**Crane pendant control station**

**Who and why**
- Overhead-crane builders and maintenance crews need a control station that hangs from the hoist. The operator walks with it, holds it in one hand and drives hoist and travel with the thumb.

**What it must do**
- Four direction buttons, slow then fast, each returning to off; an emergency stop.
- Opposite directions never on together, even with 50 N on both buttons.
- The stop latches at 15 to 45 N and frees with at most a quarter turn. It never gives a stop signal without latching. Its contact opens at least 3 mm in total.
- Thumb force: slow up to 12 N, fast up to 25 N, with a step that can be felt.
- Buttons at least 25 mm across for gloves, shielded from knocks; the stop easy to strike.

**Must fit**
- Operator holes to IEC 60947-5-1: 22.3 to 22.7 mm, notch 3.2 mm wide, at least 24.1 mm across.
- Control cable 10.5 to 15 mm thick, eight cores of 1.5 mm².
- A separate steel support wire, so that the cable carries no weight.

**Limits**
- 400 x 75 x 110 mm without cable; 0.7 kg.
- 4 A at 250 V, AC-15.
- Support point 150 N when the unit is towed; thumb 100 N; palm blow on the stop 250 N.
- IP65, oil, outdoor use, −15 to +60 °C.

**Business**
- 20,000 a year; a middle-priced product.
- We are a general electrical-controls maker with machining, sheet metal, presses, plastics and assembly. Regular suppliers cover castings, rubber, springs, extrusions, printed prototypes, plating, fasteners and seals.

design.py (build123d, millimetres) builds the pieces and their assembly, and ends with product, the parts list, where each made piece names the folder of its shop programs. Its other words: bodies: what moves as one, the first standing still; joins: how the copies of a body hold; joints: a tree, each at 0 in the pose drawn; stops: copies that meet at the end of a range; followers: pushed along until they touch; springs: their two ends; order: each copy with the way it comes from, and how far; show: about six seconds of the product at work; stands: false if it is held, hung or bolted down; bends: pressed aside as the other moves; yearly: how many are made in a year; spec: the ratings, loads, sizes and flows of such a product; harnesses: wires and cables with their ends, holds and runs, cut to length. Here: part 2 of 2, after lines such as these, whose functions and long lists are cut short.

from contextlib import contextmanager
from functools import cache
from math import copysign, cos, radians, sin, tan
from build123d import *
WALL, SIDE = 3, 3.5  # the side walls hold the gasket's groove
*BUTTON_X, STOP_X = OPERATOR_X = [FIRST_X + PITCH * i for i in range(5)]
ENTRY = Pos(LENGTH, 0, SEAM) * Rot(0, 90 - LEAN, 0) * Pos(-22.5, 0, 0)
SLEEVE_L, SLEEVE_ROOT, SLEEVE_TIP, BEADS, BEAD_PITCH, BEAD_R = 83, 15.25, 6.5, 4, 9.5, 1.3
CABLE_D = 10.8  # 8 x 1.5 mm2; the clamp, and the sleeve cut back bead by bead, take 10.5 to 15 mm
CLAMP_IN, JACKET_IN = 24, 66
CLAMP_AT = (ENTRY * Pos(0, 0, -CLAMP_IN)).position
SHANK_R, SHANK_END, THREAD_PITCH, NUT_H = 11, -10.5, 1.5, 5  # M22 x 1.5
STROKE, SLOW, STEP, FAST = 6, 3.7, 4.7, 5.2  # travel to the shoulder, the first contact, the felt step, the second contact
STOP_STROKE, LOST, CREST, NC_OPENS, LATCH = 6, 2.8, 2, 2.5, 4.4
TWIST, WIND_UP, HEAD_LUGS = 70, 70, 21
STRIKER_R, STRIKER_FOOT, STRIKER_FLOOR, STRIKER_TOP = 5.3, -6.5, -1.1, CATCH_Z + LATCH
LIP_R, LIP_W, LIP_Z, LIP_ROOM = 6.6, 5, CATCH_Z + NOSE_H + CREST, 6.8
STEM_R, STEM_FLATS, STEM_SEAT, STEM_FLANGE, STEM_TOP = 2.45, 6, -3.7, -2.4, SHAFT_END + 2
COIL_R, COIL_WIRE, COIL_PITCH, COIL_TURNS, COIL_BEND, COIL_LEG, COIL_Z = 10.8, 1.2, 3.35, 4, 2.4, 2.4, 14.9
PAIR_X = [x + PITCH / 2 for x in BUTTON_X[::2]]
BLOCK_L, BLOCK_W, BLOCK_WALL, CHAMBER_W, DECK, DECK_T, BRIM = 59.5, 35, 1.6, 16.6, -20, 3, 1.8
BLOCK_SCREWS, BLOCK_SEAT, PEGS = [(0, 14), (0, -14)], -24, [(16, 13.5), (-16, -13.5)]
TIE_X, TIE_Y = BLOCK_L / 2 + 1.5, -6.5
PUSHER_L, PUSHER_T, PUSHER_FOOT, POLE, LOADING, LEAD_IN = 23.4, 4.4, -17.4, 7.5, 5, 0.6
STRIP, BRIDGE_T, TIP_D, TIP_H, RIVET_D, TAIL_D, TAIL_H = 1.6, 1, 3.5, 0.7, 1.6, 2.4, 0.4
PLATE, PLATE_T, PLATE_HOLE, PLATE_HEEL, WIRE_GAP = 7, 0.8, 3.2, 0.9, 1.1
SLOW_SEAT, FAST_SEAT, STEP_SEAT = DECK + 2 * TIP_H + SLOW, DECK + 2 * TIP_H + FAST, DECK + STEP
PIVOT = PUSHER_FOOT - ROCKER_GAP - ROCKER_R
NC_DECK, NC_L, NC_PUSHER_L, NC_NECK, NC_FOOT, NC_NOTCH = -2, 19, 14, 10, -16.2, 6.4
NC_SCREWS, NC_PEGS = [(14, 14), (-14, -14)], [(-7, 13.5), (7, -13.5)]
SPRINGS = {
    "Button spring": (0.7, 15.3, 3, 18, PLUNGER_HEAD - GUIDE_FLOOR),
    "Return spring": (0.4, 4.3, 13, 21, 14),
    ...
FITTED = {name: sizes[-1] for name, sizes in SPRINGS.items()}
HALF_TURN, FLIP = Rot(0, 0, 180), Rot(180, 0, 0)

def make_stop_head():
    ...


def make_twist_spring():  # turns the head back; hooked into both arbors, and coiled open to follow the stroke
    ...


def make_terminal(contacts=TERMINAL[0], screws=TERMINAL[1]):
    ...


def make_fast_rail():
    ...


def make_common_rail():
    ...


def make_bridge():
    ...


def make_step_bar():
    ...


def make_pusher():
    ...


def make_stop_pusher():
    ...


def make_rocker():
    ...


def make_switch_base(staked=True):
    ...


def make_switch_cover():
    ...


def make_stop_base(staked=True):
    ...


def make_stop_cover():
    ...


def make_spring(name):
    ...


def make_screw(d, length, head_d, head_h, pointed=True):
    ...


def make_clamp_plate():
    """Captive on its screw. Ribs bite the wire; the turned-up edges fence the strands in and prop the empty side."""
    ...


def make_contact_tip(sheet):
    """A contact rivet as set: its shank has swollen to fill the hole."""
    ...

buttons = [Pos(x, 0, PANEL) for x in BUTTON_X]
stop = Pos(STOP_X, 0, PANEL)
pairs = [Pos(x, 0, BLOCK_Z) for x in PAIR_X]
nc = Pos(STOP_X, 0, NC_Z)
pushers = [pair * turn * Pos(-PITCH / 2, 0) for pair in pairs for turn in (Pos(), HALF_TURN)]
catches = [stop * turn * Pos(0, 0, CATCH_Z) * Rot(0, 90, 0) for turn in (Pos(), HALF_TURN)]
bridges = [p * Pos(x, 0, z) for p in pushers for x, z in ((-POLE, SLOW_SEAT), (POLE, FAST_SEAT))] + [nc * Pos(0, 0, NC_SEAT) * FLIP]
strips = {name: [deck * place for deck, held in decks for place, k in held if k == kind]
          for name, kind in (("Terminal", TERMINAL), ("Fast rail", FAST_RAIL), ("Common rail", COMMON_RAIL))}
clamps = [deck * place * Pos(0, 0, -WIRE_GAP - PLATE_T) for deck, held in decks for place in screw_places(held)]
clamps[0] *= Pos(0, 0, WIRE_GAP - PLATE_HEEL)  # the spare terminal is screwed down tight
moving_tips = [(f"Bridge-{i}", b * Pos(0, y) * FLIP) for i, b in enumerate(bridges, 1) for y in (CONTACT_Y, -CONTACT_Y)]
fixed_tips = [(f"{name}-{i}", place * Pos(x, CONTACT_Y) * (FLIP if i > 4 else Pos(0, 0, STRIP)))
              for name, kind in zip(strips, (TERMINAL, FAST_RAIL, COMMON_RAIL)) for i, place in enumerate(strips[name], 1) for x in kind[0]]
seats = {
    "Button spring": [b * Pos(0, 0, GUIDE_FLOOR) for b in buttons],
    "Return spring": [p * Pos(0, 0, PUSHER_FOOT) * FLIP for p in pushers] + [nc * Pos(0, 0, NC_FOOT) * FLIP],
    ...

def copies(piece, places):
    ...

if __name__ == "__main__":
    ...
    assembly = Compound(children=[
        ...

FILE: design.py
        stop * Pos(0, 0, COIL_Z) * make_twist_spring(),  # Twist spring-1
        stop * make_stop_head(),  # Stop head-1
        stop * Pos(0, 0, STEM_SEAT) * FLIP * make_screw(2.9, 25, 5.5, 2.4),  # Head screw-1
        *copies(make_switch_base(), pairs),  # Switch base
        *copies(make_switch_cover(), pairs),  # Switch cover
        *copies(make_rocker(), [pair * Pos(0, 0, PIVOT) for pair in pairs]),  # Rocker
        *copies(make_pusher(), pushers),  # Pusher
        *copies(make_step_bar(), [p * Pos(0, 0, STEP_SEAT) for p in pushers]),  # Step bar
        *copies(make_spring("Step spring"), seats["Step spring"]),  # Step spring
        nc * make_stop_base(),  # Stop switch base-1
        nc * make_stop_cover(),  # Stop switch cover-1
        nc * make_stop_pusher(),  # Stop pusher-1
        *copies(make_spring("Return spring"), seats["Return spring"]),  # Return spring
        *copies(make_bridge(), bridges),  # Bridge
        *copies(make_spring("Contact spring"), seats["Contact spring"]),  # Contact spring
        *copies(make_terminal(), strips["Terminal"]),  # Terminal
        *copies(make_fast_rail(), strips["Fast rail"]),  # Fast rail
        *copies(make_common_rail(), strips["Common rail"]),  # Common rail
        *copies(make_contact_tip(BRIDGE_T), [place for _, place in moving_tips]),  # Moving tip
        *copies(make_contact_tip(STRIP), [place for _, place in fixed_tips]),  # Fixed tip
        *copies(make_clamp_plate(), clamps),  # Clamp plate
        *copies(make_screw(3, 6, 5.6, 2.4, pointed=False), [c * FLIP for c in clamps]),  # Terminal screw
        *copies(make_screw(2.9, 32, 5.5, 2.4), [pair * Pos(x, y, BLOCK_SEAT) * FLIP for pair in pairs for x, y in BLOCK_SCREWS]),  # Switch screw
        *copies(make_screw(2.9, 13, 5.5, 2.4), [nc * Pos(x, y, NC_DECK - DECK_T) * FLIP for x, y in NC_SCREWS]),  # Stop switch screw
    ])


# ---------------------------------------------------------------- Product

UP, DOWN, ACROSS = [0, 0, 1], [0, 0, -1], [0, 1, 0]
BLACK, WHITE, GREY = "#1c1c1e plastic", "#e6e4da plastic", "grey plastic"
MADE = {
    ("ABS V0", "#e8c400 plastic"): ["Front shell"],
    ("ABS V0", "#2a2a2c plastic"): ["Rear shell"],
    ("ABS", BLACK): ["Black face"],
    ("ABS", WHITE): ["White face"],
    ("PC", "#b81c1c plastic"): ["Stop head"],
    ("PA6", BLACK): ["Stop body", "Retainer", "Catch"],
    ("PA6-GF30", BLACK): ["Guide", "Panel nut", "Cable clamp", "Stop stem"],
    ("acetal (POM)", WHITE): ["Plunger", "Striker"],
    ("PA6-GF30 V0", GREY): ["Switch base", "Switch cover", "Stop switch base", "Stop switch cover"],
    ("PBT-GF30 V0", "green plastic"): ["Pusher", "Stop pusher", "Step bar", "Rocker"],
    ("rubber NBR", "black rubber"): ["Cable sleeve", "Boot", "Gasket", "Stop seal"],  # oil-proof, in a weathering grade; the boots are 50 Shore A
    ("brass C260", "brass"): ["Bridge"],
    ("brass C260", "nickel"): ["Terminal", "Fast rail", "Common rail"],
    ("stainless spring steel 301", "stainless steel"): ["Twist spring"],
    ("stainless steel 304", "stainless steel"): list(SPRINGS),  # hard-drawn spring wire
}
BOUGHT = {"Case screw": "TAPPING 3.5x38", "Clamp screw": "TAPPING 3.5x22", "Switch screw": "TAPPING 2.9x32", "Head screw": "TAPPING 2.9x25",
          "Stop switch screw": "TAPPING 2.9x13", "Screw seal": "ORING 4x1"}
UNITS = {
    ("O-ring 8x1.5, NBR 50 Shore A, supplied silicone-greased", "rubber NBR", "black rubber"): ["Stem seal"],
    ("shim washer DIN 988 9x15x0.5, stainless", "stainless steel 304", "stainless steel"): ["Seal washer"],
    ("split ring 26 mm, nickel plated", "spring steel", "nickel"): ["Split ring"],
    ("terminal screw M3x6 with captive self-lifting wire clamp", "steel", "zinc steel"): ["Terminal screw", "Clamp plate"],
    ("contact rivet, AgNi10 on copper, head 3.5, shank 1.5x2.2", "copper", "silver"): ["Moving tip"],
    ("contact rivet, AgNi10 on copper, head 3.5, shank 1.5x2.8", "copper", "silver"): ["Fixed tip"],
}
pieces = {name: {"folder": "face" if "face" in name else name.lower().replace(" ", "_"), "material": material, "finish": finish}
          for (material, finish), names in MADE.items() for name in names} | {name: {"bought": size} for name, size in BOUGHT.items()}
pieces |= {name: {"bought": unit, "material": material, "finish": finish} for (unit, material, finish), names in UNITS.items() for name in names}
pieces["Terminal screw"]["threads"] = [{"male": True, "d": 3, "pitch": 0.5, "from": [0, 0, 0], "to": [0, 0, -6]}]
for name in ("Moving tip", "Fixed tip", "Switch base", "Stop switch base"):
    pieces[name]["set"] = True
for name, male, z0, z1 in (("Guide", True, -WALL, SHANK_END), ("Stop body", True, -WALL, SHANK_END), ("Panel nut", False, 0, NUT_H)):
    pieces[name]["threads"] = [{"male": male, "d": 2 * SHANK_R, "pitch": THREAD_PITCH, "from": [0, 0, z0], "to": [0, 0, z1]}]


def named(piece, numbers):
    return [f"{piece}-{n}" for n in numbers]


def point(place, *shift):
    return [round(v, 3) for v in (place * Pos(*shift)).position]


def way(place):
    return [round(v, 4) for v in place.z_axis.direction]


def put(what, side=None, travel=40, **more):
    return {"put": [what] if isinstance(what, str) else what, **({"from": side, "travel": travel} if side else {}), **more}


def group(name, *steps):
    return {"group": name, "steps": list(steps)}


tips = {f"{kind} tip-{n}": on for kind, held in (("Moving", moving_tips), ("Fixed", fixed_tips)) for n, (on, _) in enumerate(held, 1)}


def tips_of(carrier):
    return [tip for tip, on in tips.items() if on == carrier]


def riveted(carrier):
    """The group of a bridge or conductor with its contact tips."""
    return group(carrier.lower(), put(carrier), put(tips_of(carrier), way(dict(moving_tips + fixed_tips)[carrier]), 5))


def contact(bridge):
    """A tip of that bridge, and the fixed tip that it meets."""
    gaps = [(place.position - moving_tips[2 * bridge - 1][1].position).length for _, place in fixed_tips]
    return [f"Moving tip-{2 * bridge}", f"Fixed tip-{gaps.index(min(gaps)) + 1}"]


bodies, joints, stops, followers, springs, bends, order = {"case": ["Front shell-1"]}, [], [], [], [], [], []
joins = [[tip, on, "stake"] for tip, on in tips.items()]


def mover(name, held, on, place, axis, span, kind="slide", follows=None, **more):
    bodies[name] = held
    joints.append({"name": name, "type": kind, "on": on, "moves": name, "at": point(place), "axis": axis, "range": span, **more})
    if follows:
        followers.append({"joint": name, "between": follows, "toward": -1})


def spring(name, n, first, second):
    seat = seats[name][n - 1]
    springs.append({"copy": f"{name}-{n}", "from": [first, point(seat)], "to": [second, point(seat, 0, 0, FITTED[name])]})


def terminal_screws(numbers):
    return [put([f"Terminal screw-{n}", f"Clamp plate-{n}"], DOWN, 15) for n in numbers]


FACES = ["Black face-1", "White face-1", "Black face-2", "White face-2"]
for n, (cap, place) in enumerate(zip(FACES, pushers), 1):
    button, carrier, guide, plunger, boot = f"button {n}", f"pusher {n}", f"Guide-{n}", f"Plunger-{n}", f"Boot-{n}"
    mover(button, [plunger, cap], "case", buttons[n - 1], DOWN, [0, STROKE])
    stops += [{"joint": button, "at": end, "between": [plunger, guide]} for end in (0, STROKE)]
    spring("Button spring", n, "case", button)
    bends += [[boot, cap], [boot, plunger]]
    joins += [[cap, plunger, "snap"], [plunger, guide, "snap"]]  # the plunger's barbs snap through the guide, and then slide
    order.append(group(button, put(guide), put(f"Button spring-{n}", UP), put(plunger, UP), put(boot, UP), put(cap, UP)))

    mover(carrier, [f"Pusher-{n}", f"Return spring-{n}"], button, place, DOWN, [0, STROKE], follows=[f"Pusher-{n}", plunger])
    spring("Return spring", n, carrier, "case")
    mover(f"step {n}", [f"Step bar-{n}"], carrier, place * Pos(0, 0, STEP_SEAT), UP, [0, STROKE - STEP], follows=[f"Step bar-{n}", f"Switch base-{(n + 1) // 2}"])
    spring("Step spring", n, f"step {n}", carrier)
    poles, loading = (2 * n - 1, 2 * n), [[0, 0, LOADING - 1], [0, 20, 0]]
    for k, speed, closes in zip(poles, ("slow", "fast"), (SLOW, FAST)):
        mover(f"{speed} {n}", [f"Bridge-{k}", *tips_of(f"Bridge-{k}")], carrier, bridges[k - 1], UP, [0, STROKE - closes], follows=contact(k))
        spring("Contact spring", k, f"{speed} {n}", carrier)
        order.append(riveted(f"Bridge-{k}"))
    order.append(group(carrier, put(f"Pusher-{n}"), *[put(f"@bridge-{k}", path=loading) for k in poles], put(f"Step bar-{n}", path=loading),
                       put([*named("Contact spring", poles), f"Step spring-{n}"], ACROSS, 15)))

for n, place in enumerate(pairs, 1):
    both = (2 * n - 1, 2 * n)
    held = [f"Common rail-{n}", f"Fast rail-{n}", *named("Terminal", both)]
    mover(f"rocker {n}", [f"Rocker-{n}"], "case", place * Pos(0, 0, PIVOT), ACROSS, [-16.3, 16.3], "hinge")
    followers.append({"joint": f"rocker {n}", "between": [f"Rocker-{n}", *named("Pusher", both)], "pushed": True})
    joins.append([f"Switch base-{n}", f"Switch cover-{n}", "stake"])
    order += [*map(riveted, held), group(
        f"switch {n}", put(f"Switch base-{n}"), *[put("@" + c.lower(), UP) for c in held], put(f"Rocker-{n}", UP), put(named("Return spring", both), UP),
        *[put(f"@pusher {k}", UP) for k in both], put(f"Switch cover-{n}", UP), *terminal_screws(range(5 * n - 4, 5 * n + 1)))]

# Once struck, the catches keep the slide down until the head has turned 54 degrees; the ranges are given apart
mover("stop", ["Stop head-1", "Stop stem-1", "Head screw-1"], "case", stop, DOWN, {"slide": [0, STOP_STROKE], "turn": [0, TWIST]}, "turn-slide")
mover("striker", ["Striker-1"], "stop", stop, UP, [0, LOST], after={"stop.slide": LOST})
stops += [{"joint": "stop.slide", "at": 0, "between": ["Striker-1", "Retainer-1"]},
          *[{"joint": joint, "at": end, "between": ["Stop head-1", "Stop body-1"]} for joint, end in (("stop.slide", STOP_STROKE), ("stop.turn", 0), ("stop.turn", TWIST))],
          *[{"joint": "striker", "at": end, "between": ["Striker-1", piece]} for end, piece in ((0, "Stop stem-1"), (LOST, "Stop head-1"))]]
spring("Stop spring", 1, "case", "stop")
spring("Trigger spring", 1, "striker", "stop")
HOOK_X = COIL_R - COIL_BEND - COIL_LEG
springs.append({"copy": "Twist spring-1", "from": ["case", point(stop, HOOK_X, COIL_BEND, COIL_Z)],
                "to": ["stop", point(stop, HOOK_X, -COIL_BEND, COIL_Z + COIL_PITCH * COIL_TURNS)]})
for n, place in enumerate(catches, 1):
    mover(f"catch {n}", [f"Catch-{n}"], "case", place, way(place), [0, LIP_ROOM - STRIKER_R], follows=[f"Catch-{n}", "Striker-1"])
    spring("Catch spring", n, f"catch {n}", "case")
mover("stop pusher", ["Stop pusher-1", "Return spring-5"], "case", nc, DOWN, [0, STOP_STROKE], follows=["Stop pusher-1", "Striker-1"])
spring("Return spring", 5, "stop pusher", "case")
mover("stop bridge", ["Bridge-9", *tips_of("Bridge-9")], "stop pusher", bridges[8], DOWN, [-NC_OPENS, 0], follows=contact(9))
spring("Contact spring", 9, "stop bridge", "stop pusher")
joins += [["Retainer-1", "Stop body-1", "weld"], ["Stop switch base-1", "Stop switch cover-1", "stake"],
          ["Cable sleeve-1", "Front shell-1", "snap"], ["Split ring-1", "Front shell-1", "linked"]]  # the ring swings freely in the lug
order += [
    *map(riveted, ("Bridge-9", "Terminal-5", "Terminal-6")),
    group("stop pusher", put("Stop pusher-1"), put("@bridge-9", path=[[0, 0, NC_OPENS + BRIDGE_T / 2 - LOADING], [0, 20, 0]]), put("Contact spring-9", ACROSS, 15)),
    group("stop switch", put("Stop switch base-1"), put("Return spring-5", UP), put("@stop pusher", UP), put("@terminal-5", UP), put("@terminal-6", UP),
          put("Stop switch cover-1", UP), *terminal_screws((11, 12))),
    *[group(f"catch {n}", put(f"Catch-{n}"), put(f"Catch spring-{n}", way(place), 10)) for n, place in enumerate(catches, 1)],
    # The catches drop in with their springs slack, and the striker's foot spreads them. The head is set on the twist spring's hook
    # with its lugs on the collar's rim, and turned clockwise by WIND_UP until they drop into the notches; stem and screw then hold it
    group("stop", put("Stop body-1"), *[put(part, UP) for part in ("@catch 1", "@catch 2", "Striker-1", "Retainer-1", "Stem seal-1", "Seal washer-1",
                                                                  "Trigger spring-1", "Stop spring-1", "Twist spring-1", "Stop head-1")],
          put("Stop stem-1", DOWN), put("Head screw-1", DOWN, 50), put("Stop seal-1", DOWN)),
    put("Front shell-1"),
    *[put(f"@button {n}", UP) for n in range(1, 5)], put("@stop", UP), put(named("Panel nut", range(1, 6)), DOWN),
    put("@switch 1", DOWN), put("@switch 2", DOWN), put("@stop switch", DOWN),
    put(named("Switch screw", range(1, 5)) + named("Stop switch screw", (1, 2)), DOWN),
    put("Split ring-1", in_place="threaded"), put("Cable sleeve-1", way(ENTRY)),
    put("Cable clamp-1", DOWN), put(named("Clamp screw", (1, 2)), DOWN),
    put("Gasket-1", DOWN), put(named("Screw seal", range(1, 7)), DOWN),
    put("Rear shell-1", DOWN, 50), put(named("Case screw", range(1, 7)), DOWN, 50),
]

# Wiring. The feed, fused in the crane's panel, passes the stop's closed contact and the links to both common rails;
# each direction and each pair's fast contact has a core back to its contactor


def terminal(on, screw, side=-1):
    """A wire end under that terminal screw's clamp plate, on one side of the screw."""
    x, y, z = clamps[screw - 1].position
    return {"on": on, "by": "screw", "at": [x + 2.25 * side, y, z + PLATE_T + WIRE_GAP / 2], "out": [0, copysign(1, y), 0]}


ends = {
    "crane": {"by": "open", "at": point(ENTRY, 0, 0, SLEEVE_L - 1), "out": way(ENTRY * FLIP)},
    "jacket": {"by": "strip", "at": point(ENTRY, 0, 0, -JACKET_IN), "along": way(ENTRY * FLIP)},
    "LEFT": terminal("Terminal-1", 4), "TRAVEL FAST": terminal("Fast rail-1", 3), "RIGHT": terminal("Terminal-2", 5),
    "DOWN": terminal("Terminal-3", 9), "HOIST FAST": terminal("Fast rail-2", 8, 1), "UP": terminal("Terminal-4", 10, 1),
    "FEED": terminal("Terminal-5", 11, 1), "COMMON": terminal("Terminal-6", 12, 1),
}
CORES = {"FEED": "brown", "COMMON": "red", "UP": "white", "DOWN": "black", "HOIST FAST": "orange", "RIGHT": "grey", "LEFT": "violet", "TRAVEL FAST": "pink"}
# Each core's way on from its terminal: the height at which its loop comes back, and the tie or the jacket that it makes for
LANES = {"LEFT": (13, "tie 1"), "TRAVEL FAST": (11, "tie 2"), "RIGHT": (10, "tie 2"), "DOWN": (12, "tie 2"), "HOIST FAST": (10, "jacket"), "UP": (13, "jacket")}


def bight(end, x, z):
    """Points of a half loop that leaves a terminal sideways and comes back in at x, z."""
    x0, y0, z0 = end["at"]
    return [[x0 + (x - x0) * (1 - cos(a)) / 2, y0 + copysign(4 + 7.4 * sin(a), y0), z0 + (z - z0) * (1 - cos(a)) / 2] for a in map(radians, (45, 90, 135))]


def dressed(*via):
    return {"via": list(via), "dressed": True}


def link(name, first, second):
    return {"name": name, "after": "Stop switch screw-2", "ends": {"a": first, "b": second},
            "runs": [dressed("a", *bight(first, *second["at"][::2]), "b")], "wires": [["COMMON", "a.1", "b.1", "1.5 mm2 red", 4]]}


runs = [["crane", SLEEVE_L - 1 + CLAMP_IN, "clamp", JACKET_IN - CLAMP_IN, "jacket"]]
runs += [dressed("tie 1", [PAIR_X[1], TIE_Y, 13], "tie 2"), dressed("tie 2", [STOP_X + 8, TIE_Y - 2, 15], "jacket")]
for net, (z, goal) in LANES.items():
    x = ends[net]["at"][0]
    past_stop = [[STOP_X + 10, -13, z + 2]] if goal == "jacket" else []
    runs.append(dressed(net, *bight(ends[net], x + 15, z), [x + 18, -14.5, z], [x + 26, -13 if past_stop else -11, z], *past_stop, goal))
for net, s in (("FEED", -1), ("COMMON", 1)):
    runs.append(dressed(net, *bight(ends[net], STOP_X + 11, 22), [STOP_X + 15, s * 8, 20.5], "jacket"))
harnesses = [
    link("Stop link", terminal("Terminal-6", 12), terminal("Common rail-2", 7, 1)),
    link("Common link", terminal("Common rail-2", 6), terminal("Common rail-1", 2)),
    {"name": "Control cable", "after": "Cable sleeve-1", "ends": ends, "runs": runs,
     "holds": {"clamp": {"by": "Cable clamp-1", "at": list(CLAMP_AT), "along": way(ENTRY), "after": "Cable clamp-1"},
               **{f"tie {n}": {"tie": f"Switch base-{n}", "at": point(pair, TIE_X, TIE_Y - 1.5, DECK - 10), "along": [1, 0, 0]} for n, pair in enumerate(pairs, 1)}},
     "cables": [{"kind": "8x1.5 cable", "d": CABLE_D, "from": "crane", "to": "jacket",
                 "cores": [[net, str(n), str(n), colour, 4] for n, (net, colour) in enumerate(CORES.items(), 1)]}],
     "wires": [[net, f"jacket.{n}", f"{net}.1", f"1.5 mm2 {colour}", 4] for n, (net, colour) in enumerate(CORES.items(), 1)]},
]

product = {
    "name": "Crane pendant control station",
    "yearly": 20000,
    "pieces": pieces, "bodies": bodies, "joins": joins, "joints": joints, "stops": stops, "followers": followers, "springs": springs, "bends": bends,
    "order": order, "harnesses": harnesses,
    "stands": False,
    "show": [{"move": move, "seconds": seconds} for move, seconds in (
        ({"button 4": STEP}, 0.7), ({"button 4": STROKE}, 0.5), ({"button 4": 0}, 0.3), ({"button 3": STROKE}, 1.2), ({"button 3": 0}, 0.3),
        ({"button 1": STROKE}, 1.2), ({"button 1": 0}, 0.3),
        ({"stop.slide": LOST, "striker": LOST}, 0.3), ({"stop.slide": LOST + CREST}, 0.3), ({"stop.slide": STOP_STROKE, "striker": 0}, 0.2),
        ({"stop.turn": TWIST}, 0.8), ({"stop.slide": 0}, 0.3), ({"stop.turn": 0}, 0.4))],
    "spec": {
        "size": [350, 65, 90], "grams": 500, "volts": 250, "ip": 65,
        "mates": [["Front shell-1", "22 hole", point(b), DOWN] for b in buttons + [stop]] + [["Guide-1", "22 device"]],
        "work": [{"drive": "button 1", "by": "finger", "out": "fast 1", "travel": STROKE - FAST}, {"drive": "stop.slide", "by": "hand", "out": "stop pusher", "travel": STOP_STROKE}],
        "loads": [{"on": "Split ring-1", "newtons": 150, "way": way(ENTRY)}, {"joint": "button 1", "newtons": 100}, {"on": "Stop head-1", "newtons": 250, "way": DOWN}],
    },
}
